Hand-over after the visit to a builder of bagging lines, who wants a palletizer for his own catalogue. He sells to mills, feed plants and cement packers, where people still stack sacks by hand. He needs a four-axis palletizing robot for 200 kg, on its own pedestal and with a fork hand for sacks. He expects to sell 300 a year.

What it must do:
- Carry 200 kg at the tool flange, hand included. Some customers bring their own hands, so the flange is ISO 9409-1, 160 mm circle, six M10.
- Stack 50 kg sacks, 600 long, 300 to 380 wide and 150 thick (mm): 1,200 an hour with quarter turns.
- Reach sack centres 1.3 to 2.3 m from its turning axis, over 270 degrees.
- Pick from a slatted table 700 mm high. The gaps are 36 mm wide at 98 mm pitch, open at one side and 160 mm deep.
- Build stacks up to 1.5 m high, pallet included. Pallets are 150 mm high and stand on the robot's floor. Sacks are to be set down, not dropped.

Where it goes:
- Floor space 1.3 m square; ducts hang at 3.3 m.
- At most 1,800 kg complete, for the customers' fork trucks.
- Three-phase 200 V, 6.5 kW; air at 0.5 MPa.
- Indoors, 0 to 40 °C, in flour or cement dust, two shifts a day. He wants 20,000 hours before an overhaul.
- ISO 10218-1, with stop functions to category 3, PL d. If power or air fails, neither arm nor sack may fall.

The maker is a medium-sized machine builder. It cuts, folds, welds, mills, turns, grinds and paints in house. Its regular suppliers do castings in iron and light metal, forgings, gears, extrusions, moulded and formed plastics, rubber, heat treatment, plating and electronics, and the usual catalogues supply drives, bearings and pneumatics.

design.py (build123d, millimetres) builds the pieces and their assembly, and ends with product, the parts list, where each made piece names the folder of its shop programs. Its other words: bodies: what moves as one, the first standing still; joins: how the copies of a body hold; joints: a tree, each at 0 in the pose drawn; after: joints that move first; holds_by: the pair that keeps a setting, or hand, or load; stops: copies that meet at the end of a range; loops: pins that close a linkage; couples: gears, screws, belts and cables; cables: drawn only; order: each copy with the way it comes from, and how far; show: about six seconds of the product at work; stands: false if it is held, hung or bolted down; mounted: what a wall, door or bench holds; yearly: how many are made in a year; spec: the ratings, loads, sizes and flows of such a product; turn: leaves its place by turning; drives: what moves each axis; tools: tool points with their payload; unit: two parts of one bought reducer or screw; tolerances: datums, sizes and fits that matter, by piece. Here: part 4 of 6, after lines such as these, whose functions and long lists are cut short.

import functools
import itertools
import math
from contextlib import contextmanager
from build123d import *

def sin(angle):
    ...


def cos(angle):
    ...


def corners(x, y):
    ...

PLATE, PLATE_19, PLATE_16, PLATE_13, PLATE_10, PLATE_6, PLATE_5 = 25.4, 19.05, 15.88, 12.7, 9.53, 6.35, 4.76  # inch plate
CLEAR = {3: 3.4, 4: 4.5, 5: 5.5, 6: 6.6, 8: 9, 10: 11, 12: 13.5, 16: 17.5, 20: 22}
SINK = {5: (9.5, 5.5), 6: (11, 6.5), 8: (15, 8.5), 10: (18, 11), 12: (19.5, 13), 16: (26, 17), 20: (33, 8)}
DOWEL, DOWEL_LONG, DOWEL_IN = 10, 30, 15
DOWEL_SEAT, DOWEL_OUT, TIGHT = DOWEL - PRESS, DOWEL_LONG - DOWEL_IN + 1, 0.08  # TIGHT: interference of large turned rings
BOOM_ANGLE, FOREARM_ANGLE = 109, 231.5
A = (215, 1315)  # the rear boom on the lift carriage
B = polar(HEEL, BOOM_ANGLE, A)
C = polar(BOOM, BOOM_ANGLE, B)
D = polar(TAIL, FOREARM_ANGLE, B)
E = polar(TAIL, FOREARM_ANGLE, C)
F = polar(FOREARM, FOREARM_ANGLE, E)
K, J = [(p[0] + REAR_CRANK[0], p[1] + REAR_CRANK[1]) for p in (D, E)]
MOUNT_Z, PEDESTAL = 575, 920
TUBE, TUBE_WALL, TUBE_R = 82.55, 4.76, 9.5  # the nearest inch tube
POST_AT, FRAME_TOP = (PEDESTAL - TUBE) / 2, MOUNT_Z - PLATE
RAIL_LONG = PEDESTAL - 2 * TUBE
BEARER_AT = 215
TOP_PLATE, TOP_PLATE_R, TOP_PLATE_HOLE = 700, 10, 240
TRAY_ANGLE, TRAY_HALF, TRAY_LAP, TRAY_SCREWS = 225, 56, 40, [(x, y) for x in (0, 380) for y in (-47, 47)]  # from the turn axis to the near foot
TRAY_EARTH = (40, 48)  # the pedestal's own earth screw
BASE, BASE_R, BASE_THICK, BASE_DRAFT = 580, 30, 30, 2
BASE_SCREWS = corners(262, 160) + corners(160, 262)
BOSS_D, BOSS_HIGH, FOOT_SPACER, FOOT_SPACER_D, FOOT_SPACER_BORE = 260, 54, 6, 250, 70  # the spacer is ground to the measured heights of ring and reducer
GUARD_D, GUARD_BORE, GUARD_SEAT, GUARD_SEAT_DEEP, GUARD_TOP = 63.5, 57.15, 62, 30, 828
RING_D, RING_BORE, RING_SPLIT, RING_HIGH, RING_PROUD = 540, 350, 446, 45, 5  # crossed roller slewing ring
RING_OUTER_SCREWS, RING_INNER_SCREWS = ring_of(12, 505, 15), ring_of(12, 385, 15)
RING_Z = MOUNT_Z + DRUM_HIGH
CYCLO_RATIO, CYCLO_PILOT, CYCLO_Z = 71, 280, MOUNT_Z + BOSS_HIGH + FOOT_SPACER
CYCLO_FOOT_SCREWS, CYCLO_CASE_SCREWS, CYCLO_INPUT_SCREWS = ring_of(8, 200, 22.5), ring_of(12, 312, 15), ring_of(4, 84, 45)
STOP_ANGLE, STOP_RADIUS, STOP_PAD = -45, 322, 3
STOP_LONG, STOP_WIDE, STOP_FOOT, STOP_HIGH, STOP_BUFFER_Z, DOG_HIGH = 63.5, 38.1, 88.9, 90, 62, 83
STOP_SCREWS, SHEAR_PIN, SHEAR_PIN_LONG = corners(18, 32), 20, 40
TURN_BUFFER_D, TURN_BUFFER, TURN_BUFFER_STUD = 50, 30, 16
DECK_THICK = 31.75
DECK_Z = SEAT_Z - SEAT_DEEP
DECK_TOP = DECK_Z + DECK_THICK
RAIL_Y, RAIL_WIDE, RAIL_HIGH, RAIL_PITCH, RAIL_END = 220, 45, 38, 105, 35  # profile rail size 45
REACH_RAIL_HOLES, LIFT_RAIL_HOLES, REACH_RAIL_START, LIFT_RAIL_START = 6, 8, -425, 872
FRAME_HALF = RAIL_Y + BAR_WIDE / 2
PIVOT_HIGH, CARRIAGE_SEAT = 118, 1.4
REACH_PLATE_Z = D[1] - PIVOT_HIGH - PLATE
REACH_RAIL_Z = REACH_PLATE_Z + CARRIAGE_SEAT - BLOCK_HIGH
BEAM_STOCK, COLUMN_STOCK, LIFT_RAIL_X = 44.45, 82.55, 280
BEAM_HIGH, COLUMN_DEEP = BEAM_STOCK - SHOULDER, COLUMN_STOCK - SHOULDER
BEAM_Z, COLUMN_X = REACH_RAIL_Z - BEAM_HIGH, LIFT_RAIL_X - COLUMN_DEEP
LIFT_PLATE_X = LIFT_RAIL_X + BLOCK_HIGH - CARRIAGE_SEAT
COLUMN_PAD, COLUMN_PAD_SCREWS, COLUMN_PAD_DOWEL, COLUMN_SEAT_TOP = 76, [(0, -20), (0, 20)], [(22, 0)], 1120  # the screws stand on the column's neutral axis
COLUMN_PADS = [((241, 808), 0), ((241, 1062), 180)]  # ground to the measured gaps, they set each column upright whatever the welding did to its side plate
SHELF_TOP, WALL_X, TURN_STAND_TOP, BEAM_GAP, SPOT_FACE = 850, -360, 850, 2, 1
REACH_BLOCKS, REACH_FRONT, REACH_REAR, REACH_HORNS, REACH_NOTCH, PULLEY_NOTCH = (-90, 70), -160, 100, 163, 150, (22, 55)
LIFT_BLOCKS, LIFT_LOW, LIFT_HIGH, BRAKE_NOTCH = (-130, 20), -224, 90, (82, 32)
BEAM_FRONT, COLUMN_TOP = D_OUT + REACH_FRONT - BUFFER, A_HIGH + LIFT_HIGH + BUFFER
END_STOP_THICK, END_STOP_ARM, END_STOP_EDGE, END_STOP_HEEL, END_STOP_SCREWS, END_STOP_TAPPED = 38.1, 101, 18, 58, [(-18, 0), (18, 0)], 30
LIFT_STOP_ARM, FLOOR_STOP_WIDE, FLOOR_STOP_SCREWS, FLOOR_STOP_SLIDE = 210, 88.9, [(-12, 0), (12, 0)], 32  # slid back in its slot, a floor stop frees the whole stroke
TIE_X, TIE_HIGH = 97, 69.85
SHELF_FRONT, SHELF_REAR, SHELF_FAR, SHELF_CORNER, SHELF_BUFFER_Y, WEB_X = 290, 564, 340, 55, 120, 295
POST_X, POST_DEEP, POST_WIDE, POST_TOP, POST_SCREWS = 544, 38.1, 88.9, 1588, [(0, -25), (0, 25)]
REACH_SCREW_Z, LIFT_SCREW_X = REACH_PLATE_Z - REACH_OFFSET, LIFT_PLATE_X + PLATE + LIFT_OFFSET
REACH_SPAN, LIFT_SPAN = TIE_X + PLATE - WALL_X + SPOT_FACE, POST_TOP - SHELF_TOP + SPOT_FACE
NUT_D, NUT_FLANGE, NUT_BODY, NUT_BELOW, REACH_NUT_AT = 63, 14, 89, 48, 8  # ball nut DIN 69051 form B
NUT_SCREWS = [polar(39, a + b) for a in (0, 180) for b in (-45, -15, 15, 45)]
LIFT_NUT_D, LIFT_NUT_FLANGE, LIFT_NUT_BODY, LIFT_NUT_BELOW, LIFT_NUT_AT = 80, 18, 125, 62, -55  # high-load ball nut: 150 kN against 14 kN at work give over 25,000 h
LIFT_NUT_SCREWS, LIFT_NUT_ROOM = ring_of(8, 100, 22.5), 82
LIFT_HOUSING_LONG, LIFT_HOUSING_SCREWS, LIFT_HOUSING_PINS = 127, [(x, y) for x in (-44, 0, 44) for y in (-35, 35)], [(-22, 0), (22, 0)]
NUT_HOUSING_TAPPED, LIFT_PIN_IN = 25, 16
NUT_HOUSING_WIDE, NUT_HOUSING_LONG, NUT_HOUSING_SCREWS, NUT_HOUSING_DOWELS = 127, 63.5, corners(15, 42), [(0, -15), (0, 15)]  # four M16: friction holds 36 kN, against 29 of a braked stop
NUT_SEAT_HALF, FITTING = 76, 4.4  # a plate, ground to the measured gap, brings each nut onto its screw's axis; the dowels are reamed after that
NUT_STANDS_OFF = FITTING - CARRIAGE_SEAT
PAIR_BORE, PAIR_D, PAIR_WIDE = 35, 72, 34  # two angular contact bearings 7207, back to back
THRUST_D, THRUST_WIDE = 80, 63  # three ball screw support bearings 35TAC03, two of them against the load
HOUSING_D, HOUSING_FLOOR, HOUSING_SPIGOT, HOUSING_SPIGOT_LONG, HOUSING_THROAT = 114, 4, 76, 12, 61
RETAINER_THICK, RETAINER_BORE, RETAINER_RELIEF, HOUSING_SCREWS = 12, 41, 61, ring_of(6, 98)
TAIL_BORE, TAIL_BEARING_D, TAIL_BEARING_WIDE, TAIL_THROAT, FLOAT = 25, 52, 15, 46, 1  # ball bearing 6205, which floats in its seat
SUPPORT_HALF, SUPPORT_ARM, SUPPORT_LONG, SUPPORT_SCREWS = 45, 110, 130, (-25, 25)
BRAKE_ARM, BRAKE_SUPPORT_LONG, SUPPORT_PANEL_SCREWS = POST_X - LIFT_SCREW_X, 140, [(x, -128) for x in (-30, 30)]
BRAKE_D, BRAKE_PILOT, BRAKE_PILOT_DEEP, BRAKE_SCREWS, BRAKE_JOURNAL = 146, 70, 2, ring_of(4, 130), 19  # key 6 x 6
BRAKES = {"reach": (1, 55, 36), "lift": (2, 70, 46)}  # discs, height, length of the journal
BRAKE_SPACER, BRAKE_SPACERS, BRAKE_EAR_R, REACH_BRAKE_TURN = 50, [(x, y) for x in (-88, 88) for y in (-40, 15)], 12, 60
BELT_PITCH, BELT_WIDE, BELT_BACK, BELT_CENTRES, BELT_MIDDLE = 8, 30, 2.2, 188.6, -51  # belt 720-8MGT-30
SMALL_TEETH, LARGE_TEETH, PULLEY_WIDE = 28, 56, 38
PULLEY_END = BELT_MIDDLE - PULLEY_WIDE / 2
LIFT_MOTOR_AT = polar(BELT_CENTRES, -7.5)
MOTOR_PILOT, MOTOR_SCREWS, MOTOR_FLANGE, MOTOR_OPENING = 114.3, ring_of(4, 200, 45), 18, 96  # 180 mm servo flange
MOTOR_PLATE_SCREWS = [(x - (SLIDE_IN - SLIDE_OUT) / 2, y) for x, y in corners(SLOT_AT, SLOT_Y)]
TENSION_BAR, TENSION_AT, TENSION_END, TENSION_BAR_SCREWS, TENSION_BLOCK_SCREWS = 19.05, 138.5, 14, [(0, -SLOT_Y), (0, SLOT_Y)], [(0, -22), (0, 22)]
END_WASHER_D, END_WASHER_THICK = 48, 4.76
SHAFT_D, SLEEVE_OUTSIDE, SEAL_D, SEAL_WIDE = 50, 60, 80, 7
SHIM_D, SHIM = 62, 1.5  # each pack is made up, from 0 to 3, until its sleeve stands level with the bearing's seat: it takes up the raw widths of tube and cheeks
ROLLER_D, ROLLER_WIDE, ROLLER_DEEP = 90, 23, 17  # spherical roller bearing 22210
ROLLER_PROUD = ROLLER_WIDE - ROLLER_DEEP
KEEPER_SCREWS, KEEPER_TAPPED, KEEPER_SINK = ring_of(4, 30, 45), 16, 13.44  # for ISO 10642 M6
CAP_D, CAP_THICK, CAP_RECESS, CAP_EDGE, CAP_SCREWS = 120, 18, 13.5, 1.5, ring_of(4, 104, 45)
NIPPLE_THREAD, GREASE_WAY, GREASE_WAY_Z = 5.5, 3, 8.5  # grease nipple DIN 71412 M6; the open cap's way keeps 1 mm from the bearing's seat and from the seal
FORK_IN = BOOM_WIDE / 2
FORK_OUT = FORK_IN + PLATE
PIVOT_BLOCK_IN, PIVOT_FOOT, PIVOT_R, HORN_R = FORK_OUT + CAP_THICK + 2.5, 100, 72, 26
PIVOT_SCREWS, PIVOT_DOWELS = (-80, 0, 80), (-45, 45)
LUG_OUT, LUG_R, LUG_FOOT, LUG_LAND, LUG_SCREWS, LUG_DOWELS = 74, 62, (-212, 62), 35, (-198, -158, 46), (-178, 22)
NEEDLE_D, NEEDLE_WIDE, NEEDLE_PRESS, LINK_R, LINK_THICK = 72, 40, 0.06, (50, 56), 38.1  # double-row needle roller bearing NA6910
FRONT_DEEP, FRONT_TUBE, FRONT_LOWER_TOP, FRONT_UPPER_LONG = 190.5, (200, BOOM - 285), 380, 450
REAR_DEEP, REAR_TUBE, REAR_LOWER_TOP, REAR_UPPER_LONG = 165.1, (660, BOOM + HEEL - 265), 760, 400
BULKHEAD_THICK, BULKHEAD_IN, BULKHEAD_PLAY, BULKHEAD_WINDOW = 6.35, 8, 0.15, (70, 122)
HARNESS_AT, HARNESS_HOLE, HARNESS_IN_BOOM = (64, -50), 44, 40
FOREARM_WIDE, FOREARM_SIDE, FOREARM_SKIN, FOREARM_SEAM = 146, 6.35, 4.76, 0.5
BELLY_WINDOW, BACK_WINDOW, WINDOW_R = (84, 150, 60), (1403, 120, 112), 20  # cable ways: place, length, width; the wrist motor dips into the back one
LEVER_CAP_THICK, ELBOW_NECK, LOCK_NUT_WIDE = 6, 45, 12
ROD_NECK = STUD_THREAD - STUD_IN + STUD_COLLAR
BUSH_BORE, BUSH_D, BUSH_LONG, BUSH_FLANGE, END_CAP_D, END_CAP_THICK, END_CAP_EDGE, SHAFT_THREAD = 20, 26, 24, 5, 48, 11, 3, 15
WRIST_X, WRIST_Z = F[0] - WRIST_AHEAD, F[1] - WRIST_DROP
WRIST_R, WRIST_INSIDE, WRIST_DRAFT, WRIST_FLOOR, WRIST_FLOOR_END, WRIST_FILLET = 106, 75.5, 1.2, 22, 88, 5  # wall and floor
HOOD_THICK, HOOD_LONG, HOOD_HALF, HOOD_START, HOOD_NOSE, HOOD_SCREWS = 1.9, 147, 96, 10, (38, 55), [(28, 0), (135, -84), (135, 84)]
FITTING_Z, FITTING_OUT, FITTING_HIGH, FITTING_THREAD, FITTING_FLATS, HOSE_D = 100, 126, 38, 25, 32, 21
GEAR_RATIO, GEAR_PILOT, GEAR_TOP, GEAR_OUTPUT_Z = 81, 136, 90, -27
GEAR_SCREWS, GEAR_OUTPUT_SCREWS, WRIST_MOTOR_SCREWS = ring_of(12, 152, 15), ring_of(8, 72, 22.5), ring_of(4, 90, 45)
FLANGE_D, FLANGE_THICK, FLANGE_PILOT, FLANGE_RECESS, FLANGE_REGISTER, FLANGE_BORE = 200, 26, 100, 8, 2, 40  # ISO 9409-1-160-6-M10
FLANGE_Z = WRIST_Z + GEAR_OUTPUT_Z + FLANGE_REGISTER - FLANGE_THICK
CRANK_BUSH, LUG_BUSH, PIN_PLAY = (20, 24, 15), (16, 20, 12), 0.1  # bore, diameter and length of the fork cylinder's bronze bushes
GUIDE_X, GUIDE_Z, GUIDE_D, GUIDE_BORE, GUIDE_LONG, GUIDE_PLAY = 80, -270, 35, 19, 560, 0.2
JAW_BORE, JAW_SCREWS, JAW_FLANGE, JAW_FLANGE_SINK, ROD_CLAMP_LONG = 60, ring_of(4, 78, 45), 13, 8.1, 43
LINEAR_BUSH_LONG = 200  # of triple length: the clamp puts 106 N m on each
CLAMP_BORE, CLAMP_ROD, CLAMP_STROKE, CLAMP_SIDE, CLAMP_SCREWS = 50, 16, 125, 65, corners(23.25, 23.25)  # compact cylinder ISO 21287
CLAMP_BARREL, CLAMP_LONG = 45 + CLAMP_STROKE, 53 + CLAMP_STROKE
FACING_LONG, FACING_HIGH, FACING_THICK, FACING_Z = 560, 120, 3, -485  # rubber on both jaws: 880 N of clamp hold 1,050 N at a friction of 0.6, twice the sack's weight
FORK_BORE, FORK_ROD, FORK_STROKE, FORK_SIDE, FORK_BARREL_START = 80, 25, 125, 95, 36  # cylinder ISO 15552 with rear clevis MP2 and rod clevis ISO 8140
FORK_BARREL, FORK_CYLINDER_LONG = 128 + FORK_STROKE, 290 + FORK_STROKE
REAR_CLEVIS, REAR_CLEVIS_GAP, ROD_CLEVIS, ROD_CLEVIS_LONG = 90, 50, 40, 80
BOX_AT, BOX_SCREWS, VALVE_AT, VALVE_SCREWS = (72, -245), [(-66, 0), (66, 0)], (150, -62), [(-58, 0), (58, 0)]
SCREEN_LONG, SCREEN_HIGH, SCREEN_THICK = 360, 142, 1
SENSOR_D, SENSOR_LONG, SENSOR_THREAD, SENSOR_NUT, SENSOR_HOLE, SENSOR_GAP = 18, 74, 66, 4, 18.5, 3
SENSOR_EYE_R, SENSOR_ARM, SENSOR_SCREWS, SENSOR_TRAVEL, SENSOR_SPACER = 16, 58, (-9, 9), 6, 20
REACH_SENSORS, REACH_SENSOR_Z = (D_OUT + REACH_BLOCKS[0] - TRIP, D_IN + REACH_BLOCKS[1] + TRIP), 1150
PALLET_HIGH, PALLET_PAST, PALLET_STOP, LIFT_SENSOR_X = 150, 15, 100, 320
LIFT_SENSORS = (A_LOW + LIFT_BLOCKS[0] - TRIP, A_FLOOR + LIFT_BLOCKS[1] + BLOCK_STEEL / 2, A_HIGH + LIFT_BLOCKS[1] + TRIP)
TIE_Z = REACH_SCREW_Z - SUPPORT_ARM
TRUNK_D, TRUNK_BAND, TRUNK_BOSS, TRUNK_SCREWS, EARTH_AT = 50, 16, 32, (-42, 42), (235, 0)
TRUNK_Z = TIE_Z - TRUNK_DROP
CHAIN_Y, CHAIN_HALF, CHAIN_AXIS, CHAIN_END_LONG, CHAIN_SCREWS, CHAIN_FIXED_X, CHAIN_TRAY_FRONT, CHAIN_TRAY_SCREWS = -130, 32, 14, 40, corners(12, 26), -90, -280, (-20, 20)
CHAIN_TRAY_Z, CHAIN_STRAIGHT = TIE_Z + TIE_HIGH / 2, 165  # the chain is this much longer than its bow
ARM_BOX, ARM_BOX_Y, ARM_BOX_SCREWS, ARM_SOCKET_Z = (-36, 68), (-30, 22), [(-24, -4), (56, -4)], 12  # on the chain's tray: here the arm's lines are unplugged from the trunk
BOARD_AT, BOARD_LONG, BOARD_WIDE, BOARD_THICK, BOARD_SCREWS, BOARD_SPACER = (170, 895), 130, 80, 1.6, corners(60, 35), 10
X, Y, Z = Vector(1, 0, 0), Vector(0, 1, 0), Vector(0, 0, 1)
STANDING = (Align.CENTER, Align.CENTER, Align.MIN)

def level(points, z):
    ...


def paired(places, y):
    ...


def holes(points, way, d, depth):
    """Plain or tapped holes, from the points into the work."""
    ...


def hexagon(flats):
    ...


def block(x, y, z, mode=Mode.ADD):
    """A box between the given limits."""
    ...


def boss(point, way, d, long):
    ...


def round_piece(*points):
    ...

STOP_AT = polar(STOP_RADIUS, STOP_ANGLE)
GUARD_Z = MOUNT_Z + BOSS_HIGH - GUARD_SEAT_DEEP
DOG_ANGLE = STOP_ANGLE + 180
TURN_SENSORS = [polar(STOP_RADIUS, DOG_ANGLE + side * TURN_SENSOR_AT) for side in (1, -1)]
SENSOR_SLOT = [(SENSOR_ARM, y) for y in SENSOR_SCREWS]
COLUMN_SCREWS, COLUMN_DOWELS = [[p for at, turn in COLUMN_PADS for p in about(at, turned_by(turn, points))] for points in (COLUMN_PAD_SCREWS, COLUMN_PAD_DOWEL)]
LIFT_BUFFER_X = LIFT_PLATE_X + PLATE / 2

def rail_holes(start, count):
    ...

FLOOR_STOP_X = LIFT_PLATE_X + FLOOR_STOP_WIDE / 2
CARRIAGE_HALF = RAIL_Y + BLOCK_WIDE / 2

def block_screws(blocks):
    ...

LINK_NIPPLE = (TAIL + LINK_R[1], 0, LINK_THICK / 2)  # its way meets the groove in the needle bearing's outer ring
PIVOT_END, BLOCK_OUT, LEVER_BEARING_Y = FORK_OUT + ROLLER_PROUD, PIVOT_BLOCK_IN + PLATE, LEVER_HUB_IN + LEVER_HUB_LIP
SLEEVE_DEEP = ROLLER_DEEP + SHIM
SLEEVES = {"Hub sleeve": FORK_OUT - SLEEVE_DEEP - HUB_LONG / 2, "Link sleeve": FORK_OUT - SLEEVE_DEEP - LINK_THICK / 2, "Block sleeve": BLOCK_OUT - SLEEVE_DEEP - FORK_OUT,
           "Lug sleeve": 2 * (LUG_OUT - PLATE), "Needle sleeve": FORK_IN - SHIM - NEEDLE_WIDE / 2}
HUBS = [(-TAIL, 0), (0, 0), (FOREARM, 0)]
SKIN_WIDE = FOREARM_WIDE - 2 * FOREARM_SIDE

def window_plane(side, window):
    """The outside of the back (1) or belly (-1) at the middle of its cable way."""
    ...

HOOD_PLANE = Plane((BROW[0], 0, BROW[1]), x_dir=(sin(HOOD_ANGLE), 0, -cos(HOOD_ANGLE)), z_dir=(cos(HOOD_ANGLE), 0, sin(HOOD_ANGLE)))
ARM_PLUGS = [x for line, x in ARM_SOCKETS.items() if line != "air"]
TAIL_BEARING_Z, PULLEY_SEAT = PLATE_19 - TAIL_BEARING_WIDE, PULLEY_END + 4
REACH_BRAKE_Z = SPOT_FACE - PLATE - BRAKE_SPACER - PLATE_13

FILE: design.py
FITTING_FACE = WRIST_R - FITTING_Z * sin(WRIST_DRAFT) / cos(WRIST_DRAFT)


def make_hose_elbow():
    out = FITTING_OUT - FITTING_FACE
    with BuildPart() as piece:
        boss((0, 0, 0.5), -Z, FITTING_THREAD, 26)
        extrude(Plane.XY.offset(0.5) * hexagon(FITTING_FLATS), 7)
        boss((0, 0, 7), Z, FITTING_FLATS - 3, out + 9)
        boss((0, 0, out), X, FITTING_FLATS - 4, FITTING_HIGH)
        extrude(Plane((FITTING_HIGH, 0, out), z_dir=X) * hexagon(FITTING_FLATS), -14)
    return piece.part


def make_guide_rod():
    r, bore = GUIDE_D / 2 - 0.01, GUIDE_BORE / 2
    return round_piece((bore, 0), (r - 1, 0), (r, 1), (r, GUIDE_LONG - 1), (r - 1, GUIDE_LONG), (bore, GUIDE_LONG))


def flanged_sleeve(long):
    with BuildPart() as piece:
        with BuildSketch():
            RectangleRounded(75, 75, 6)
        extrude(amount=JAW_FLANGE)
        boss((0, 0, 0), -Z, JAW_BORE - 0.02, long)
        holes([(0, 0, JAW_FLANGE)], -Z, GUIDE_D + 0.04, long + JAW_FLANGE)
        holes(level(JAW_SCREWS, JAW_FLANGE), -Z, CLEAR[8], JAW_FLANGE)
        holes(level(JAW_SCREWS, JAW_FLANGE), -Z, 14, JAW_FLANGE_SINK)
    return piece.part


def make_linear_bush():
    return flanged_sleeve(LINEAR_BUSH_LONG - JAW_FLANGE)


def make_rod_clamp():
    long, middle = ROD_CLAMP_LONG - JAW_FLANGE, (ROD_CLAMP_LONG + JAW_FLANGE) / 2 + 3
    with BuildPart() as piece:
        add(flanged_sleeve(PLATE_19))
        boss((0, 0, JAW_FLANGE), Z, 58, long)
        boss((0, 22, middle), Y, 16, 62)
        boss((0, 75, middle), X, 14, 168)
        holes([(0, 0, JAW_FLANGE)], Z, GUIDE_D - 0.05, long)
        block((0, 30), (-0.75, 0.75), (JAW_FLANGE + 6, ROD_CLAMP_LONG), Mode.SUBTRACT)
    return piece.part


PORT_IN, PORT_OUT = 16, 14


def cylinder_barrel(side, bore, rod, start, long, stroke):
    cover = (long - stroke - 25) / 2
    with BuildPart() as piece:
        with BuildSketch(Plane.XY.offset(start)):
            RectangleRounded(side, side, 7)
        extrude(amount=long)
        holes([(0, 0, start + cover)], Z, bore + 0.1, stroke + 25)
        holes([(0, 0, start + cover)], Z, rod + 0.1, long)
        for z in (start + PORT_IN, start + long - PORT_IN):
            boss((-side / 2, 0, z), -X, 14, PORT_OUT)
    return piece.part


def cylinder_rod(bore, rod, start, long, stroke, end):
    low = start + (long - stroke - 25) / 2
    return round_piece((0, low), (bore / 2, low), (bore / 2, low + 25), (rod / 2, low + 25), (rod / 2, end), (0, end))


def make_clamp_cylinder():
    with BuildPart() as piece:
        add(cylinder_barrel(CLAMP_SIDE, CLAMP_BORE, CLAMP_ROD, 0, CLAMP_BARREL, CLAMP_STROKE))
        holes(level(CLAMP_SCREWS, 0), Z, 8, 16)
    return piece.part


def make_clamp_piston():
    with BuildPart() as piece:
        add(cylinder_rod(CLAMP_BORE, CLAMP_ROD, 0, CLAMP_BARREL, CLAMP_STROKE, CLAMP_LONG))
        holes([(0, 0, CLAMP_LONG)], -Z, 10, 16)
    return piece.part


def clevis_end(z, way, wide, gap, deep, long, slot, pin_hole):
    """A clevis about the pin at z, its root toward way."""
    block((-wide / 2, wide / 2), (-deep / 2, deep / 2), sorted((z, z + way * long)))
    boss((-wide / 2, 0, z), X, deep, wide)
    block((-gap / 2, gap / 2), (-deep / 2, deep / 2), sorted((z - way * deep / 2, z + way * slot)), Mode.SUBTRACT)
    holes([(-wide / 2, 0, z)], X, pin_hole, wide)


def make_fork_cylinder():
    half = FORK_SIDE / 2 - 2
    with BuildPart() as piece:
        add(cylinder_barrel(FORK_SIDE, FORK_BORE, FORK_ROD, FORK_BARREL_START, FORK_BARREL, FORK_STROKE))
        block((-half, half), (-half, half), (22, FORK_BARREL_START))
        clevis_end(0, 1, REAR_CLEVIS, REAR_CLEVIS_GAP, 32, 22, 22, LUG_BUSH[0] + PIN_PLAY)
    return piece.part


def make_fork_piston():
    with BuildPart() as piece:
        add(cylinder_rod(FORK_BORE, FORK_ROD, FORK_BARREL_START, FORK_BARREL, FORK_STROKE, FORK_CYLINDER_LONG - ROD_CLEVIS_LONG))
        clevis_end(FORK_CYLINDER_LONG, -1, ROD_CLEVIS, ROD_CLEVIS / 2, ROD_CLEVIS, ROD_CLEVIS_LONG, 40, CRANK_BUSH[0] + PIN_PLAY)
    return piece.part


BOX_GLAND, BOX_HIGH, BOX_LID, BOX_LEADS_Z, VALVE_DEEP = (-17, -68), 42, 14, 20, 92


def make_junction_box():
    with BuildPart() as piece:
        with BuildSketch():
            RectangleRounded(150, 50, 6)
        extrude(amount=4)
        with BuildSketch():
            RectangleRounded(114, 78, 5)
        extrude(amount=BOX_HIGH)
        with BuildSketch(Plane.XY.offset(BOX_HIGH)):
            RectangleRounded(118, 82, 7)
        extrude(amount=-BOX_LID)
        for at in level(corners(50, 32), BOX_HIGH):
            boss(at, Z, 8, 3)
        boss((*BOX_GLAND, 19), Y, FITTING_FLATS - 4, 35)
        boss((*BOX_GLAND, 4), Z, FITTING_FLATS - 3, BOX_HIGH - 4)
        extrude(Plane((*BOX_GLAND, BOX_HIGH)) * hexagon(FITTING_FLATS), -12)
        holes(level(BOX_SCREWS, 0), Z, CLEAR[5], 4)
    return piece.part


def make_valve_block():
    with BuildPart() as piece:
        block((-66, 66), (-30, 30), (0, 6))
        block((-50, 50), (-36, 36), (0, 34))
        for x in (-25, 25):
            block((x - 20, x + 20), (-30, 44), (34, VALVE_DEEP))
        holes(level(VALVE_SCREWS, 0), Z, CLEAR[5], 6)
    return piece.part


def make_jaw_facing():
    with BuildPart() as piece:
        Box(FACING_LONG, FACING_HIGH, FACING_THICK, align=STANDING)
    return piece.part


def make_vent_screen():
    with BuildPart() as piece:
        Box(SCREEN_LONG, SCREEN_HIGH, SCREEN_THICK, align=STANDING)
    return piece.part


# ================================================================ where each copy sits, in the order of assembly
# Each weldment is welded and painted before its bought parts go on; its weld beads are left out
# Sawn ends and the rims of drilled holes are deburred by hand before painting, when welds and castings are dressed
# The turning frame is milled after welding, and its columns are then bolted in on ground pads. The booms are too long for the mill: their bearing seats are bored first and
# welded on the mandrels of a jig, far from the seams, and the spherical roller bearings take up what the welding leaves out of line. The front boom's foot and the forearm's
# hubs, through which shafts must slide, are bored after welding, one end at a time on the mill's table
PLACES, BODIES, JOINS, STEPS = {}, {"ground": []}, [], [[]]
FLIP = Rot(180, 0, 0)


def frame(origin, x, z):
    return Location(Plane(origin, x_dir=x, z_dir=z))


def side_view(at, angle=0, near=0):
    """A frame in the side view: X at this angle, Z toward the viewer, this far on the near side."""
    return frame((at[0], -near, at[1]), (cos(angle), 0, sin(angle)), -Y)


def both_sides(place, out):
    return [place * Pos(0, 0, out), place * FLIP * Pos(0, 0, out)]


def spots(place, points, z=0, flip=False):
    return [place * Pos(x, y, z) * (FLIP if flip else Pos()) for x, y in points]


def facing(place, point, way):
    return place * Location(Plane(point, z_dir=way))


def way_of(place, sense=1):
    return [round(v * sense, 6) + 0 for v in Plane(place).z_dir]


def copy(piece, body, place):
    PLACES.setdefault(piece, []).append(place)
    name = f"{piece}-{len(PLACES[piece])}"
    BODIES.setdefault(body, []).append(name)
    return name


def way_in(*path):
    """The way of a step, as straight moves from its place outward."""
    moves = [[round(v, 3) + 0 for v in move] for move in path]
    return {"path": moves} if len(path) > 1 else {"from": [round(v, 6) + 0 for v in path[0].normalized()], "travel": round(path[0].length, 3)}


def put(piece, body, places, way=1, travel=60, join=None, to=(), singly=False, then=()):
    """Puts copies on; each comes from a direction, or along (1) or against (-1) its own Z."""
    places, steps = places if isinstance(places, list) else [places], {}
    names = [copy(piece, body, place) for place in places]
    for name, place in zip(names, places):
        steps.setdefault((tuple(way_of(place, way) if way in (1, -1) else way), singly and name), []).append(name)
    STEPS[-1] += [{"put": some, **way_in(Vector(w) * travel, *then)} for (w, _), some in steps.items()]
    JOINS.extend([name, other, join] for name in names for other in to)
    return names


def put_unit(parts, place, way=1, travel=60):
    """The parts of one bought unit, as (piece, body), go in together."""
    names = [copy(piece, body, place) for piece, body in parts]
    STEPS[-1].append({"put": names, "from": way_of(place, way) if way in (1, -1) else list(way), "travel": travel})
    return names


def screws(m, long, body, places, **more):
    return put(f"Screw M{m}x{long}", body, places, 1, long + 2, **more)


def dowels(body, places, to):
    """Dowels, driven in until their outer ends are level with the places."""
    return put("Dowel", body, [place * Pos(0, 0, -DOWEL_LONG) for place in places], 1, DOWEL_LONG + 2, "press", to)


def joined(kind, first, second):
    JOINS.extend([a, b, kind] for a, b in zip(first, second))


@contextmanager
def aside(name, *path):
    """What is built aside, and then brought in along the path (given from its place outward)."""
    STEPS.append([])
    yield
    steps = STEPS.pop()
    STEPS[-1] += [{"group": name, "steps": steps}, {"put": ["@" + name], **way_in(*path)}]


TRAY = Rot(0, 0, TRAY_ANGLE)
PLUG_BOX_PLACE = TRAY * Pos(0, 0, PLATE_13)


def build_pedestal():
    quarters = [Rot(0, 0, 90 * k) for k in range(4)]
    lying = Rot(0, 90, 0) * Pos(0, 0, -RAIL_LONG / 2)
    feet = put("Foot", "ground", [q * Pos(POST_AT, POST_AT, 0) for q in quarters], Z)
    put("Connector tray", "ground", TRAY, Z, 60, "weld", feet[2:3])
    posts = put("Corner post", "ground", [q * Pos(POST_AT, POST_AT, PLATE_13) * Rot(0, 0, 180) for q in quarters], Z)
    joined("weld", posts, feet)
    for corner in (Pos(), Rot(0, 0, 90)):
        gussets = put("Gusset", "ground", [q * Pos(POST_AT, POST_AT, 0) * corner * side_view((TUBE / 2, PLATE_13), 0, -PLATE_10 / 2) for q in quarters], Z, 600)
        joined("weld", gussets * 2, feet + posts)
    sills = put("Pedestal rail", "ground", [q * Pos(0, POST_AT, PLATE_13 + TUBE / 2) * lying for q in quarters], Z, 600, singly=True)
    middles = put("Middle post", "ground", [q * Pos(0, POST_AT, PLATE_13 + TUBE) * Rot(0, 0, -90) for q in quarters], Z, 500)
    heads = put("Pedestal rail", "ground", [q * Pos(0, POST_AT, FRAME_TOP - TUBE / 2) * lying for q in quarters], Z, 100, singly=True)
    for rails in (sills, heads):
        joined("weld", rails * 3, posts + posts[1:] + posts[:1] + middles)
    bearers = put("Pedestal rail", "ground", [q * Pos(0, BEARER_AT, FRAME_TOP - TUBE / 2) * lying for q in quarters[1::2]], Z, 100, "weld", heads[::2])
    joined("weld", put("Post cap", "ground", [q * Pos(POST_AT, POST_AT, FRAME_TOP - TUBE_WALL) for q in quarters], Z), posts)
    put("Top plate", "ground", Pos(0, 0, FRAME_TOP), Z, 60, "weld", bearers)
    put("Base connector", "ground", PLUG_BOX_PLACE, 1, 100, then=[Plane(TRAY).y_dir * -POST_AT / 2 * cos(45), Plane(TRAY).x_dir * PEDESTAL])
    for place in spots(PLUG_BOX_PLACE, TRAY_SCREWS, 4):
        screws(6, 16, "ground", [place], then=[Z * 100, Y * -PEDESTAL] if place.position.X < -TOP_PLATE_HOLE / 2 else ())
    put("Earth lug", "ground", PLUG_BOX_PLACE * Pos(*TRAY_EARTH) * Rot(0, 0, 180), 1, 100)  # on bare metal
    screws(6, 12, "ground", spots(PLUG_BOX_PLACE, [TRAY_EARTH], 1))


def build_stop(piece, body, place):
    with aside(piece.lower(), Plane(place).z_dir * 60):
        tee = put(piece, body, place)
        put("Shear pin", body, place * Pos(0, 0, -SHEAR_PIN_LONG / 2), -1, SHEAR_PIN_LONG, "press", tee)
    screws(12, 35, body, spots(place, STOP_SCREWS, PLATE - SINK[12][1]))


def build_base():
    base, cyclo, ring = Pos(0, 0, MOUNT_Z), Pos(0, 0, CYCLO_Z), Pos(0, 0, RING_Z)
    with aside("base", Z * 300):
        casting = put("Base", "ground", base)
        guard = put("Cable guard", "ground", Pos(0, 0, GUARD_Z), 1, 60, "press", casting)
        joined("press", put("Guard grommet", "ground", [Pos(0, 0, GUARD_TOP), base * FLIP], 1, 30), guard + casting)
    screws(20, 45, "ground", spots(base, BASE_SCREWS, BASE_THICK - SINK[20][1]))
    stop = base * Pos(*STOP_AT, BASE_THICK + STOP_PAD) * Rot(0, 0, STOP_ANGLE)
    build_stop("Stop block", "ground", stop)
    put("Turn buffer", "ground", [facing(stop, (0, side * STOP_WIDE / 2, STOP_BUFFER_Z), Y * side) for side in (-1, 1)], 1, TURN_BUFFER_STUD + 4)
    put_unit([("Slewing outer ring", "ground"), ("Slewing inner ring", "turret")], ring, 1, 200)
    screws(12, 55, "ground", spots(ring, RING_OUTER_SCREWS, RING_HIGH - SINK[12][1]))
    put("Reducer spacer", "ground", base * Pos(0, 0, BOSS_HIGH), 1, 220)
    put_unit([("Turn reducer foot", "ground"), ("Turn reducer case", "turret"), ("Turn reducer input", "turn input")], cyclo, 1, 220)


def limit_sensor(face, wall, thick, then=()):
    """A nut on each side of the wall holds the sensor and sets its gap."""
    put("Limit sensor", "turret", face, 1, SENSOR_THREAD)
    put("Sensor nut", "turret", wall * Pos(0, 0, thick), 1, SENSOR_LONG, then=then)
    put("Sensor nut", "turret", wall * Pos(0, 0, -SENSOR_NUT), -1, 20)


def upright(x, y, z=0):
    """A frame of the lift: X up, Z to the rear."""
    return frame((x, y, z), Z, X)


def across(x, y=0, z=0):
    """A frame of a plate that stands across the robot: X to the far side, Y up, Z to the rear."""
    return frame((x, y, z), Y, X)


RAIL_SIDES = (-RAIL_Y, RAIL_Y)
NEAR_PLATE, FAR_PLATE, PAST_THE_TIE = side_view((0, 0), 0, FRAME_HALF), side_view((0, 0), 0, -FRAME_HALF), [X * 30, Z * 1000]
TURN_SENSOR_FACES = [Pos(*at, MOUNT_Z + BASE_THICK + STOP_PAD + STOP_HIGH + SENSOR_GAP) for at in TURN_SENSORS]
SENSOR_BRACKETS = [side_view((x, REACH_SENSOR_Z), -90, FRAME_HALF + PLATE_19) for x in REACH_SENSORS]
SENSOR_BRACKETS += [side_view((LIFT_SENSOR_X, z), 180, FRAME_HALF + out) for z, out in zip(LIFT_SENSORS, (PLATE_19, SENSOR_SPACER))]
SLIDE_SENSOR_FACES = [bracket * Pos(0, 0, CARRIAGE_HALF + SENSOR_GAP + bracket.position.Y) for bracket in SENSOR_BRACKETS]


def build_frame():
    deck = Pos(0, 0, DECK_Z)
    with aside("frame", Z * 300):
        plate = put("Deck", "turret", deck)
        put("Turn stand", "turret", [across(y - PLATE / 2, 0, DECK_TOP) for _, y in TENSION_BAR_SCREWS], Z, 100, "weld", plate)
        wall = put("Front wall", "turret", across(WALL_X - PLATE), Z, 100, "weld", plate)
        beams = put("Reach beam", "turret", [Pos(0, y, BEAM_Z) for y in RAIL_SIDES], Z, 100, "weld", wall)
        joined("weld", put("Stop heel", "turret", [Pos(0, y, BEAM_Z - END_STOP_THICK) for y in RAIL_SIDES], -X, 60, "weld", wall), beams)
        sides = put("Side plate", "turret", NEAR_PLATE, -Y, 100, "weld", plate + wall)
        tie = put("Cross tie", "turret", across(TIE_X, 0, TIE_Z), Y, 600, "weld", sides)
        web = put("Shelf web", "turret", across(WEB_X, 0, DECK_TOP), X, 300, "weld", plate + sides)
        sides += put("Side plate", "turret", FAR_PLATE * Pos(0, 0, -PLATE_19), Y, 100, "weld", plate + wall + tie + web)
        joined("weld", sides, beams)
        put("Shelf", "turret", Pos(0, 0, SHELF_TOP - PLATE), X, 300, "weld", sides + web)
        # Each column is clocked upright and parallel to the other; its pads are ground to the gaps that are left, and the dowels are reamed last
        for piece, y, face, sense in zip(("Column", "Far column"), RAIL_SIDES, (NEAR_PLATE, FAR_PLATE), (1, -1)):
            bar = put(piece, "turret", upright(COLUMN_X, y), Z, 400)
            for (at, turn), way, then in zip(COLUMN_PADS, (-X, X), ([Y * sense * 80, Z * 1000], ())):
                put("Column pad", "turret", face * Pos(*at, -FITTING * (sense > 0)) * Rot(0, 0, turn), way, COLUMN_PAD + 2, then=then)
            screws(20, 50, "turret", spots(face, COLUMN_SCREWS, sense * PLATE_19, sense < 0))
            dowels("turret", spots(face, COLUMN_DOWELS, sense * (DOWEL_OUT - FITTING), sense < 0), bar)
        put("Rear post", "turret", Pos(POST_X, 0, SHELF_TOP), Z, 100)
        screws(16, 50, "turret", spots(Pos(POST_X, 0, SHELF_TOP - PLATE), POST_SCREWS, 0, True))
        build_stop("Turn dog", "turret", Rot(0, 0, DOG_ANGLE) * Pos(STOP_RADIUS, 0, DECK_Z) * FLIP)
        for face, at, window in zip(TURN_SENSOR_FACES, TURN_SENSORS, (X * -300, Y * 200)):
            limit_sensor(face, deck * Pos(*at), DECK_THICK, [Z * 80, window])
        put("Earth lug", "turret", Pos(*EARTH_AT, DECK_TOP), 1, 10)  # on bare metal
        screws(6, 16, "turret", [Pos(*EARTH_AT, DECK_TOP + 1)])
    screws(12, 50, "turret", spots(deck, RING_INNER_SCREWS, DECK_THICK), singly=True)
    for place in spots(deck, CYCLO_CASE_SCREWS, DECK_THICK):
        screws(10, 45, "turret", [place], then=PAST_THE_TIE if TIE_X < place.position.X < TIE_X + PLATE else ())
    # The reducer's foot has no pilot: it is screwed down last, where the ring and the deck have put it
    for place in spots(Pos(0, 0, MOUNT_Z), CYCLO_FOOT_SCREWS, SINK[16][1], True):
        screws(16, 65, "ground", [place], then=[Z * -200, (X if abs(place.position.Y) > abs(place.position.X) else Y) * -PEDESTAL])
    put("Sensor spacer", "turret", spots(SENSOR_BRACKETS[-1], SENSOR_SLOT, -SENSOR_SPACER), 1, 15)
    for k, (face, bracket) in enumerate(zip(SLIDE_SENSOR_FACES, SENSOR_BRACKETS), 1):
        with aside(f"slide sensor {k}", Y * -60):
            put("Sensor bracket", "turret", bracket)
            limit_sensor(face, bracket, PLATE_5)
        put("Small washer", "turret", spots(bracket, SENSOR_SLOT, PLATE_5), 1, 10)
        screws(6, 16, "turret", spots(bracket, SENSOR_SLOT, PLATE_5 + 1.6))
    board = NEAR_PLATE * Pos(*BOARD_AT, PLATE_19)
    put("Board spacer", "turret", spots(board, BOARD_SCREWS), 1, 10)
    put("Limit board", "turret", board * Pos(0, 0, BOARD_SPACER), 1, 30)
    screws(3, 6, "turret", spots(board, BOARD_SCREWS, BOARD_SPACER + BOARD_THICK))


# Each drive's frame lies on its wall, on the driven axis, with Z away from the pulleys.
TURN_DRIVE, REACH_DRIVE, LIFT_DRIVE = Pos(0, 0, TURN_STAND_TOP), across(WALL_X, 0, REACH_SCREW_Z), frame((LIFT_SCREW_X, 0, SHELF_TOP), Y, Z)
MOTOR_PLATES = {"turn": TURN_DRIVE * Pos(0, BELT_CENTRES) * Rot(0, 0, 90), "reach": REACH_DRIVE * Pos(0, -BELT_CENTRES) * Rot(0, 0, -90), "lift": LIFT_DRIVE * Pos(*LIFT_MOTOR_AT)}
MOTORS = {axis: MOTOR_PLATES[axis] * Pos(0, 0, PLATE_13) * Rot(0, 0, plugs) for axis, plugs in (("turn", 90), ("reach", -90), ("lift", 0))}


def hold_pulley(body, place):
    put("End washer", body, place * Pos(0, 0, PULLEY_END) * FLIP, 1, 10)
    put("Pulley screw", body, place * Pos(0, 0, PULLEY_END - END_WASHER_THICK) * FLIP, 1, 32)


def build_motor(axis, path, tensioner="Tension block", its_screws=TENSION_BLOCK_SCREWS, out=(), below=()):
    plate, motor, rotor, name = MOTOR_PLATES[axis], MOTORS[axis], f"{axis} rotor", axis.capitalize()
    wall = motor * Pos(0, 0, -PLATE_13)
    with aside(f"{axis} motor", *path):
        put("Motor plate", "turret", plate)
        put_unit([(f"{name} motor", "turret"), (f"{name} rotor", rotor)], motor, 1, 100)
        screws(12, 30, "turret", spots(motor, MOTOR_SCREWS, MOTOR_FLANGE))
        put("Motor pulley", rotor, wall, -1, 90)
        hold_pulley(rotor, wall)
    put("Washer", "turret", spots(plate, MOTOR_PLATE_SCREWS, PLATE_13), 1, 10, singly=True, then=out)
    screws(10, 30, "turret", spots(plate, MOTOR_PLATE_SCREWS, PLATE_13 + 2), singly=True, then=out)
    put(tensioner, "turret", plate * Pos(TENSION_AT, 0), 1, 30, then=out)
    screws(8, 35, "turret", spots(plate * Pos(TENSION_AT, 0), its_screws, TENSION_BAR), then=out)
    screws(6, 40, "turret", [facing(plate, (TENSION_AT + TENSION_BAR / 2, 0, PLATE_13 / 2), X)], then=below)


def lay_belt(drive, motor):
    # With the motor slid in, the belt is hooked round the small pulley and pushed sideways onto the large one
    STEPS[-1].append({"put": [copy("Belt", "turret", drive * Rot(0, 0, math.degrees(math.atan2(motor[1], motor[0]))))], "in_place": "wound"})


def build_turn_drive():
    """For a new belt the trunk is unplugged at the motors, the brakes, the board and the arm connector, and freed from its clamp and the earth screw."""
    put("Turn pulley", "turn input", TURN_DRIVE, 1, 100)
    screws(6, 45, "turn input", spots(TURN_DRIVE, CYCLO_INPUT_SCREWS, PULLEY_END + PULLEY_WIDE))
    build_motor("turn", [Y * 400], "Tension bar", TENSION_BAR_SCREWS)
    lay_belt(TURN_DRIVE, (0, BELT_CENTRES))
    put("Trunk spacer", "turret", [across(TIE_X, y, TRUNK_Z) * FLIP for y in TRUNK_SCREWS], 1, 15, then=[Z * 700])
    put("Trunk clamp", "turret", Pos(0, 0, TRUNK_Z), 1, 700)
    screws(8, 80, "turret", [across(-TRUNK_BOSS, y, TRUNK_Z) * FLIP for y in TRUNK_SCREWS], then=[Z * 700])


def build_guides(rail, rails, count, blocks, body, way):
    put(rail, "turret", rails, 1, 50)
    screws(12, 40, "turret", [p for place in rails for p in spots(place, rail_holes(0, count), RAIL_HIGH - 17)])
    put("Guide block", body, blocks, way, 800)


def block_places(blocks, place_at):
    """The grease nipples of the two blocks on a rail point away from each other."""
    return [place_at(along, y) * Rot(0, 0, turn) for along, turn in zip(blocks, (180, 0)) for y in RAIL_SIDES]


FIXED_BEARINGS = {"reach": ("Pair", PAIR_WIDE, "Bearing housing", 70), "lift": ("Thrust", THRUST_WIDE, "Thrust housing", 100)}
NUTS = {"reach": ("Nut housing", NUT_HOUSING_LONG, NUT_FLANGE, 8, 30, NUT_SCREWS), "lift": ("Lift nut housing", LIFT_HOUSING_LONG, LIFT_NUT_FLANGE, 10, 35, LIFT_NUT_SCREWS)}
REACH_SEAT, LIFT_SEAT = REACH_DRIVE * Pos(0, 0, -SPOT_FACE), LIFT_DRIVE * Pos(0, 0, -SPOT_FACE)

def build_screw(axis, drive, nut_at, *path):
    """A ball screw with its nut, the nut's housing and the fixed bearing, which lock nut and retainer clamp."""
    (rings, wide, holder, screw_long), (nut_holder, holder_long, flange, m, long, nut_screws) = FIXED_BEARINGS[axis], NUTS[axis]
    screw, carriage, nut = f"{axis} screw", f"{axis} carriage", drive * Pos(0, 0, nut_at + SPOT_FACE - holder_long / 2)
    with aside(screw, *path):
        shaft = [copy(screw.capitalize(), screw, drive)]
        STEPS[-1].append({"put": shaft + [copy(f"{axis.capitalize()} nut", carriage, nut)], "from": way_of(drive), "travel": 60})
        housing = put(nut_holder, carriage, nut, 1, 700)
        screws(m, long, carriage, spots(nut, nut_screws, -flange, True))
        put("Bearing retainer", "turret", drive * Pos(0, 0, HOUSING_FLOOR + wide), -1, 180)
        put_unit([(f"{rings} inner ring", screw), (f"{rings} outer ring", "turret")], drive * Pos(0, 0, HOUSING_FLOOR), -1, 170)
        put("Lock nut", screw, drive * Pos(0, 0, HOUSING_FLOOR - LOCK_NUT_WIDE), -1, 135)
        put(holder, "turret", drive, -1, 170)
    for place in spots(drive, HOUSING_SCREWS, HOUSING_FLOOR + wide + RETAINER_THICK):
        screws(8, screw_long, "turret", [place], then=[Y * math.copysign(80, place.position.Y), Z * 400] if axis == "reach" else [Y * math.copysign(120, place.position.Y), X * 400])
    put("Screw pulley", screw, drive, -1, 110 if axis == "reach" else 60)
    return shaft, housing


def build_brake(axis, place, hub_place, screw_long):
    name = f"{axis.capitalize()} brake"
    STEPS[-1].append({"put": [copy(name, "turret", place), copy(f"{name} hub", f"{axis} screw", hub_place)], "from": way_of(place), "travel": 60})
    screws(8, screw_long, "turret", spots(place, BRAKE_SCREWS, BRAKES[axis][1]))


def build_tail(axis, support, place, arm, shaft, travel):
    put(support, "turret", place, 1, travel)
    screws(10, 35, "turret", spots(place, [(x, -arm) for x in SUPPORT_SCREWS], PLATE_19))
    rings = put_unit([("Tail inner ring", f"{axis} screw"), ("Tail outer ring", "turret")], place * Pos(0, 0, TAIL_BEARING_Z), 1, travel)
    joined("press", rings[:1], shaft)


def end_stops(piece, places):
    put(piece, "turret", places, 1, 20)
    screws(12, 65, "turret", [p for place in places for p in spots(place, END_STOP_SCREWS, END_STOP_THICK)])


def chain_end(body, place):
    put("Chain end", body, place, 1, 40)
    screws(5, 35, body, spots(place, CHAIN_SCREWS, 2 * CHAIN_AXIS))


REACH_CARRIAGE, CHAIN_TRAY, ARM_CONNECTOR = Pos(D[0], 0, REACH_PLATE_Z), Pos(0, CHAIN_Y, CHAIN_TRAY_Z), Pos(0, CHAIN_Y, CHAIN_TRAY_Z + PLATE_6)
BRAKE_SEAT = REACH_SEAT * Pos(0, 0, REACH_BRAKE_Z) * Rot(0, 180, 0)
REACH_BRAKE = BRAKE_SEAT * Rot(0, 0, REACH_BRAKE_TURN)


def build_reach():
    """For a new belt the carriage is run out onto its buffers, where it rests while the brake and its plate are off."""
    carriage, y, nut = REACH_CARRIAGE, PIVOT_BLOCK_IN + PLATE / 2, REACH_CARRIAGE * Pos(REACH_NUT_AT, 0)
    build_motor("reach", [X * 90, Z * 500], out=[X * 200, Y * -600], below=[Z * -80, X * -600])
    build_guides("Reach rail", [Pos(REACH_RAIL_START, y_, REACH_RAIL_Z) for y_ in RAIL_SIDES], REACH_RAIL_HOLES,
                 block_places(REACH_BLOCKS, lambda x, y_: Pos(D[0] + x, y_, REACH_RAIL_Z)), "reach carriage", -X)
    shaft, housing = build_screw("reach", REACH_SEAT, D[0] + REACH_NUT_AT - WALL_X, X * 130, Z * 300)
    put("Pulley nut", "reach screw", REACH_SEAT * Pos(0, 0, PULLEY_END - LOCK_NUT_WIDE), -1, 60)
    build_tail("reach", "Tail support", REACH_SEAT * Pos(0, 0, REACH_SPAN), SUPPORT_ARM, shaft, 30)
    lay_belt(REACH_DRIVE, (0, -BELT_CENTRES))
    put("Brake spacer", "turret", spots(BRAKE_SEAT, BRAKE_SPACERS, -PLATE_13 - BRAKE_SPACER), 1, 15)
    put("Brake plate", "turret", BRAKE_SEAT * Pos(0, 0, -PLATE_13), 1, 60)
    screws(10, 25, "turret", spots(BRAKE_SEAT, BRAKE_SPACERS))
    build_brake("reach", REACH_BRAKE, BRAKE_SEAT * Rot(0, 0, 180), 65)
    put("Chain tray", "turret", CHAIN_TRAY, 1, 200)
    screws(6, 16, "turret", spots(CHAIN_TRAY, [(TIE_X + PLATE / 2, y_) for y_ in CHAIN_TRAY_SCREWS], PLATE_6))
    chain_end("turret", ARM_CONNECTOR * Pos(CHAIN_FIXED_X, 0))
    with aside("arm connector", Z * 200):
        put("Arm connector", "turret", ARM_CONNECTOR)
        put("Arm plug", "turret", [facing(ARM_CONNECTOR, (x, ARM_BOX_Y[1], ARM_SOCKET_Z), Y) for x in ARM_PLUGS], 1, 15)
    screws(5, 35, "turret", spots(ARM_CONNECTOR, ARM_BOX_SCREWS, 2 * CHAIN_AXIS))
    put("Fitting plate", "reach carriage", nut * Pos(0, 0, -NUT_STANDS_OFF), 1, 30)
    with aside("reach carriage", Z * 200):
        plate = put("Reach carriage", "reach carriage", carriage)
        put("Harness grommet", "reach carriage", carriage * Pos(*HARNESS_AT, PLATE), 1, 30, "press", plate)
        blocks = [put(piece, "reach carriage", place, Z)[0] for piece, place in (
            ("Horned pivot block", side_view(D, 0, PIVOT_BLOCK_IN)), ("Pivot block", side_view(D, 180) * FLIP * Pos(0, 0, PIVOT_BLOCK_IN)))]
        screws(12, 35, "reach carriage", spots(carriage, paired(PIVOT_SCREWS, y), SINK[12][1], True))
        for side, piece in zip((-1, 1), blocks):
            dowels("reach carriage", spots(carriage, [(x, side * y) for x in PIVOT_DOWELS], PLATE - DOWEL_OUT, True), [piece])
        put("Horn pin", "reach carriage", side_view(K, 0, PIVOT_BLOCK_IN + PLATE), 1, 30)
        chain_end("reach carriage", carriage * Pos(0, CHAIN_Y) * FLIP)
    screws(10, 25, "reach carriage", spots(carriage, block_screws(REACH_BLOCKS), PLATE - SINK[10][1]))
    screws(16, 50, "reach carriage", spots(nut, NUT_HOUSING_SCREWS, PLATE))
    dowels("reach carriage", spots(nut, NUT_HOUSING_DOWELS, DOWEL_OUT - NUT_STANDS_OFF), housing)
    end_stops("End stop", [frame((BEAM_FRONT, y_, BEAM_Z + BEAM_HIGH / 2), -Y, -X) for y_ in RAIL_SIDES])
    put("Buffer", "turret", [across(BEAM_FRONT, y_, BEAM_Z + BEAM_HIGH / 2 + END_STOP_ARM) for y_ in RAIL_SIDES], 1, 15)
    put("Buffer", "turret", [across(COLUMN_X, y_, REACH_PLATE_Z + PLATE / 2) * FLIP for y_ in RAIL_SIDES], 1, 15)


LIFT_CARRIAGE, LIFT_BRAKE = upright(LIFT_PLATE_X, 0, A[1]), LIFT_SEAT * Pos(0, 0, LIFT_SPAN + PLATE_19)


FLOOR_STOPS = {f"{side} floor stop": Pos(FLOOR_STOP_X, y, COLUMN_TOP) for side, y in zip(("near", "far"), RAIL_SIDES)}


def build_lift():
    nut, stop_screws = LIFT_CARRIAGE * Pos(LIFT_NUT_AT, 0), []
    put("Buffer", "turret", [Pos(LIFT_BUFFER_X, side * SHELF_BUFFER_Y, SHELF_TOP) for side in (-1, 1)], 1, 15)
    build_guides("Lift rail", [upright(LIFT_RAIL_X, y, LIFT_RAIL_START) for y in RAIL_SIDES], LIFT_RAIL_HOLES,
                 block_places(LIFT_BLOCKS, lambda z, y: upright(LIFT_RAIL_X, y, A[1] + z)), "lift carriage", Z)
    STEPS[-1].append({"put": [copy("Lift carriage", "lift carriage", LIFT_CARRIAGE)], "path": [[3, 0, 0], [0, 0, 700]]})
    screws(10, 25, "lift carriage", spots(LIFT_CARRIAGE, block_screws(LIFT_BLOCKS), PLATE - SINK[10][1]))
    put("Buffer", "lift carriage", [Pos(LIFT_BUFFER_X, y, A[1] + LIFT_HIGH) for y in RAIL_SIDES], 1, 15)
    shaft, housing = build_screw("lift", LIFT_SEAT, A[1] + LIFT_NUT_AT - SHELF_TOP, Z * 900)
    hold_pulley("lift screw", LIFT_SEAT)
    put("Lift fitting plate", "lift carriage", nut * Pos(0, 0, PLATE - CARRIAGE_SEAT), Z, 500)
    screws(16, 50, "lift carriage", spots(nut, LIFT_HOUSING_SCREWS, 0, True))
    put("Shear pin", "lift carriage", spots(nut, LIFT_HOUSING_PINS, PLATE + NUT_STANDS_OFF + LIFT_PIN_IN, True), 1, SHEAR_PIN_LONG + 10, "press", housing)
    build_tail("lift", "Brake support", LIFT_SEAT * Pos(0, 0, LIFT_SPAN), BRAKE_ARM, shaft, 70)
    build_brake("lift", LIFT_BRAKE, LIFT_BRAKE, 80)
    build_motor("lift", [Z * 100, Y * 400])
    lay_belt(LIFT_DRIVE, LIFT_MOTOR_AT)
    end_stops("Lift end stop", [frame((LIFT_BUFFER_X - END_STOP_ARM, y, COLUMN_TOP), -Y, Z) for y in RAIL_SIDES])
    for body, place in FLOOR_STOPS.items():
        put("Floor stop", body, place, X, 130)
        put("Washer", body, spots(place, FLOOR_STOP_SCREWS, END_STOP_THICK), 1, 10)
        stop_screws.append(screws(10, 55, body, spots(place, FLOOR_STOP_SCREWS, END_STOP_THICK + 2)))
    return stop_screws


def build_pivot(at, angle, shaft, shaft_body, sleeves, fork_body, cheeks, fork_out=FORK_OUT, near_cap="Bearing cap"):
    """The shaft slides in; each end then takes a sleeve, seal, shim pack and spherical roller bearing. The keepers clamp all that turns with the shaft, and so tie the fork's cheeks together."""
    put(shaft, shaft_body, side_view(at, angle), 1, 2 * fork_out + 40)
    for face, cheek_, cap in zip(both_sides(side_view(at, angle), fork_out), cheeks, (near_cap, "Bearing cap")):
        reach, end = 100 if cap == "Open cap" else 35, face * Pos(0, 0, ROLLER_PROUD)
        put(sleeves, shaft_body, face * Pos(0, 0, -SLEEVE_DEEP - SLEEVES[sleeves]), 1, reach + SHIM + SLEEVES[sleeves])
        put("Lip seal", fork_body, face * Pos(0, 0, -ROLLER_DEEP - FLOAT - SEAL_WIDE), 1, reach + 10, "press", [cheek_])
        put("Shim pack", shaft_body, face * Pos(0, 0, -SLEEVE_DEEP), 1, reach)
        put_unit([("Roller inner ring", shaft_body), ("Roller outer ring", fork_body)], face * Pos(0, 0, -ROLLER_DEEP), 1, reach)
        if cap == "Open cap":
            put("Elbow collar", shaft_body, end, 1, reach)
        else:
            put("Keeper plate", shaft_body, end, 1, 15)
            put("Keeper screw", shaft_body, spots(end, KEEPER_SCREWS, PLATE_6), 1, 22)
        lid = put(cap, fork_body, face, 1, reach)
        screws(6, 25, fork_body, spots(face, CAP_SCREWS, CAP_THICK - SINK[6][1]))
        if cap == "Open cap":
            put("Lip seal", fork_body, face * Pos(0, 0, CAP_THICK - SEAL_WIDE), 1, reach, "press", lid)
        put("Grease nipple", fork_body, facing(face, (-CAP_D / 2, 0, GREASE_WAY_Z), -X) if cap == "Open cap" else face * Pos(0, 0, CAP_THICK), 1, 10)


def weld_boom(name, foot, head, ends):
    body, place = f"{name.lower()} boom", side_view(foot, BOOM_ANGLE)
    tube = put(f"{name} boom tube", body, place)
    for x, way in ((ends[0] + BULKHEAD_IN + BULKHEAD_THICK, -X), (ends[1] - BULKHEAD_IN - BULKHEAD_THICK, X)):
        put(f"{name} bulkhead", body, place * frame((x, 0, 0), Y, way), 1, 30, "weld", tube)
    lower = put(f"{name} lower cheek", body, both_sides(place, FORK_IN), 1, 30, "weld", tube)
    upper = put(f"{name} upper cheek", body, both_sides(side_view(head, BOOM_ANGLE + 180), FORK_IN), 1, 30, "weld", tube)
    return lower, upper


UP_THE_BOOM, ALONG_FOREARM = Vector(cos(BOOM_ANGLE), 0, sin(BOOM_ANGLE)), Vector(cos(FOREARM_ANGLE), 0, sin(FOREARM_ANGLE))
FOREARM_PLACE = side_view(E, FOREARM_ANGLE) * FLIP


def build_arm():
    lug_y = LUG_OUT - PLATE / 2
    with aside("rear boom", X * -10, UP_THE_BOOM * 900):
        rear_lower, rear_upper = weld_boom("Rear", A, C, REAR_TUBE)
        link_place = side_view(B, FOREARM_ANGLE, -LINK_THICK / 2)
        link = put("Short link", "short link", link_place, ALONG_FOREARM, 200)
        needle = put_unit([("Needle inner ring", "front boom"), ("Needle outer ring", "short link")], side_view(D, 0, -NEEDLE_WIDE / 2), 1, NEEDLE_WIDE + 8)
        joined("press", needle[1:], link)
        put("Grease nipple", "short link", facing(link_place, LINK_NIPPLE, X), 1, 10)
        build_pivot(B, BOOM_ANGLE, "Pivot shaft", "short link", "Link sleeve", "rear boom", rear_lower)
        lugs = put("Lift lug", "lift carriage", [side_view(A, 0, y - PLATE / 2) for y in (lug_y, -lug_y)], X, 250)
        put("Lug sleeve", "lift carriage", side_view(A, 0, PLATE - LUG_OUT), X, 250)
        build_pivot(A, BOOM_ANGLE, "Pivot shaft", "lift carriage", "Hub sleeve", "rear boom", rear_lower)
    screws(12, 45, "lift carriage", spots(LIFT_CARRIAGE, paired(LUG_SCREWS, lug_y), PLATE - CARRIAGE_SEAT))
    for y, lug in zip((lug_y, -lug_y), lugs):
        dowels("lift carriage", spots(LIFT_CARRIAGE, [(z, y) for z in LUG_DOWELS], DOWEL_OUT), [lug])
    for piece, out in (("Needle sleeve", NEEDLE_WIDE / 2), ("Shim pack", FORK_IN - SHIM)):  # on a short mandrel, which the shaft pushes out
        put(piece, "front boom", both_sides(side_view(D), out), 1, 5, then=[X * -70, Z * 600])
    with aside("front boom", UP_THE_BOOM * 600):
        _, front_upper = weld_boom("Front", D, E, FRONT_TUBE)
        ways = [facing(side_view(D, BOOM_ANGLE), (x, 0, HARNESS_IN_BOOM), way) for x, way in ((FRONT_TUBE[0] + BULKHEAD_IN, -X), (FRONT_TUBE[1] - BULKHEAD_IN, X))]
        joined("press", put("Harness grommet", "front boom", ways, 1, 30), ["Front bulkhead-1", "Front bulkhead-2"])
    build_pivot(D, 0, "Boom shaft", "front boom", "Block sleeve", "reach carriage", ["Horned pivot block-1", "Pivot block-1"], BLOCK_OUT)
    with aside("forearm", UP_THE_BOOM * 600):
        first = put("Forearm side", "forearm", FOREARM_PLACE * Pos(0, 0, -FOREARM_WIDE / 2))
        hubs = put("Forearm hub", "forearm", spots(FOREARM_PLACE, HUBS), 1, 30, "weld", first)
        skins = [put(piece, "forearm", FOREARM_PLACE, 1, 160, "weld", first)[0] for piece in ("Forearm back", "Forearm belly")]
        put("Forearm side", "forearm", FOREARM_PLACE * Pos(0, 0, SKIN_WIDE / 2), 1, 30, "weld", hubs + skins)
        for piece, side, window, skin in (("Back trim", 1, BACK_WINDOW, skins[0]), ("Belly trim", -1, BELLY_WINDOW, skins[1])):
            put(piece, "forearm", FOREARM_PLACE * Location(window_plane(side, window)), 1, 15, "press", [skin])
    build_pivot(C, BOOM_ANGLE, "Pivot shaft", "forearm", "Hub sleeve", "rear boom", rear_upper)
    build_pivot(E, BOOM_ANGLE, "Elbow shaft", "forearm", "Hub sleeve", "front boom", front_upper, near_cap="Open cap")


WRIST, HAND = Pos(WRIST_X, 0, WRIST_Z), Pos(WRIST_X, 0, FLANGE_Z)


def build_wrist():
    motor, hood = WRIST * Pos(0, 0, GEAR_TOP), WRIST * Location(HOOD_PLANE)
    with aside("wrist", X * -300):
        housing = put("Wrist housing", "wrist housing", WRIST)
        with aside("wrist drive", Z * -250):
            put_unit([("Wrist reducer case", "wrist housing"), ("Wrist reducer output", "hand"), ("Wrist reducer input", "wrist rotor")], WRIST)
            put_unit([("Wrist motor", "wrist housing"), ("Wrist rotor", "wrist rotor")], motor)
            screws(6, 20, "wrist housing", spots(motor, WRIST_MOTOR_SCREWS, 8))
        screws(6, 25, "wrist housing", spots(WRIST, GEAR_SCREWS, -12, True))
        put("Tool flange", "hand", HAND, -1, 30)
        screws(8, 25, "hand", spots(HAND, GEAR_OUTPUT_SCREWS, FLANGE_RECESS + SINK[8][1], True))
        put("Hose elbow", "wrist housing", WRIST * frame((-FITTING_FACE, 0, FITTING_Z), Z, -X), 1, 30)
        put("Wrist hood", "wrist housing", hood, 1, 20)
        screws(5, 10, "wrist housing", spots(hood, HOOD_SCREWS, HOOD_THICK))
    build_pivot(F, 0, "Pivot shaft", "forearm", "Hub sleeve", "wrist housing", housing * 2)
    return housing


def weld_rod(piece, body, start, long):
    """A flat bar with a threaded stud in each end and a lock nut on each stud; start's Z runs along it."""
    bar = put(piece, body, start)
    ends = [start * FLIP, start * Pos(0, 0, long)]
    put("Rod stud", body, ends, 1, 30, "weld", bar)
    put("Rod lock nut", body, [end * Pos(0, 0, ROD_NECK - 10) for end in ends], 1, 50)


def rod_end(body, pin_body, place):
    return put_unit([("Rod end", body), ("Rod end ball", pin_body)], place, Plane(place).x_dir * -1, 40)


def end_caps(body, place, long):
    faces = both_sides(place, long / 2)
    put("End cap", body, faces, 1, 20)
    screws(6, 16, body, [face * Pos(0, 0, END_CAP_THICK - SINK[6][1]) for face in faces])
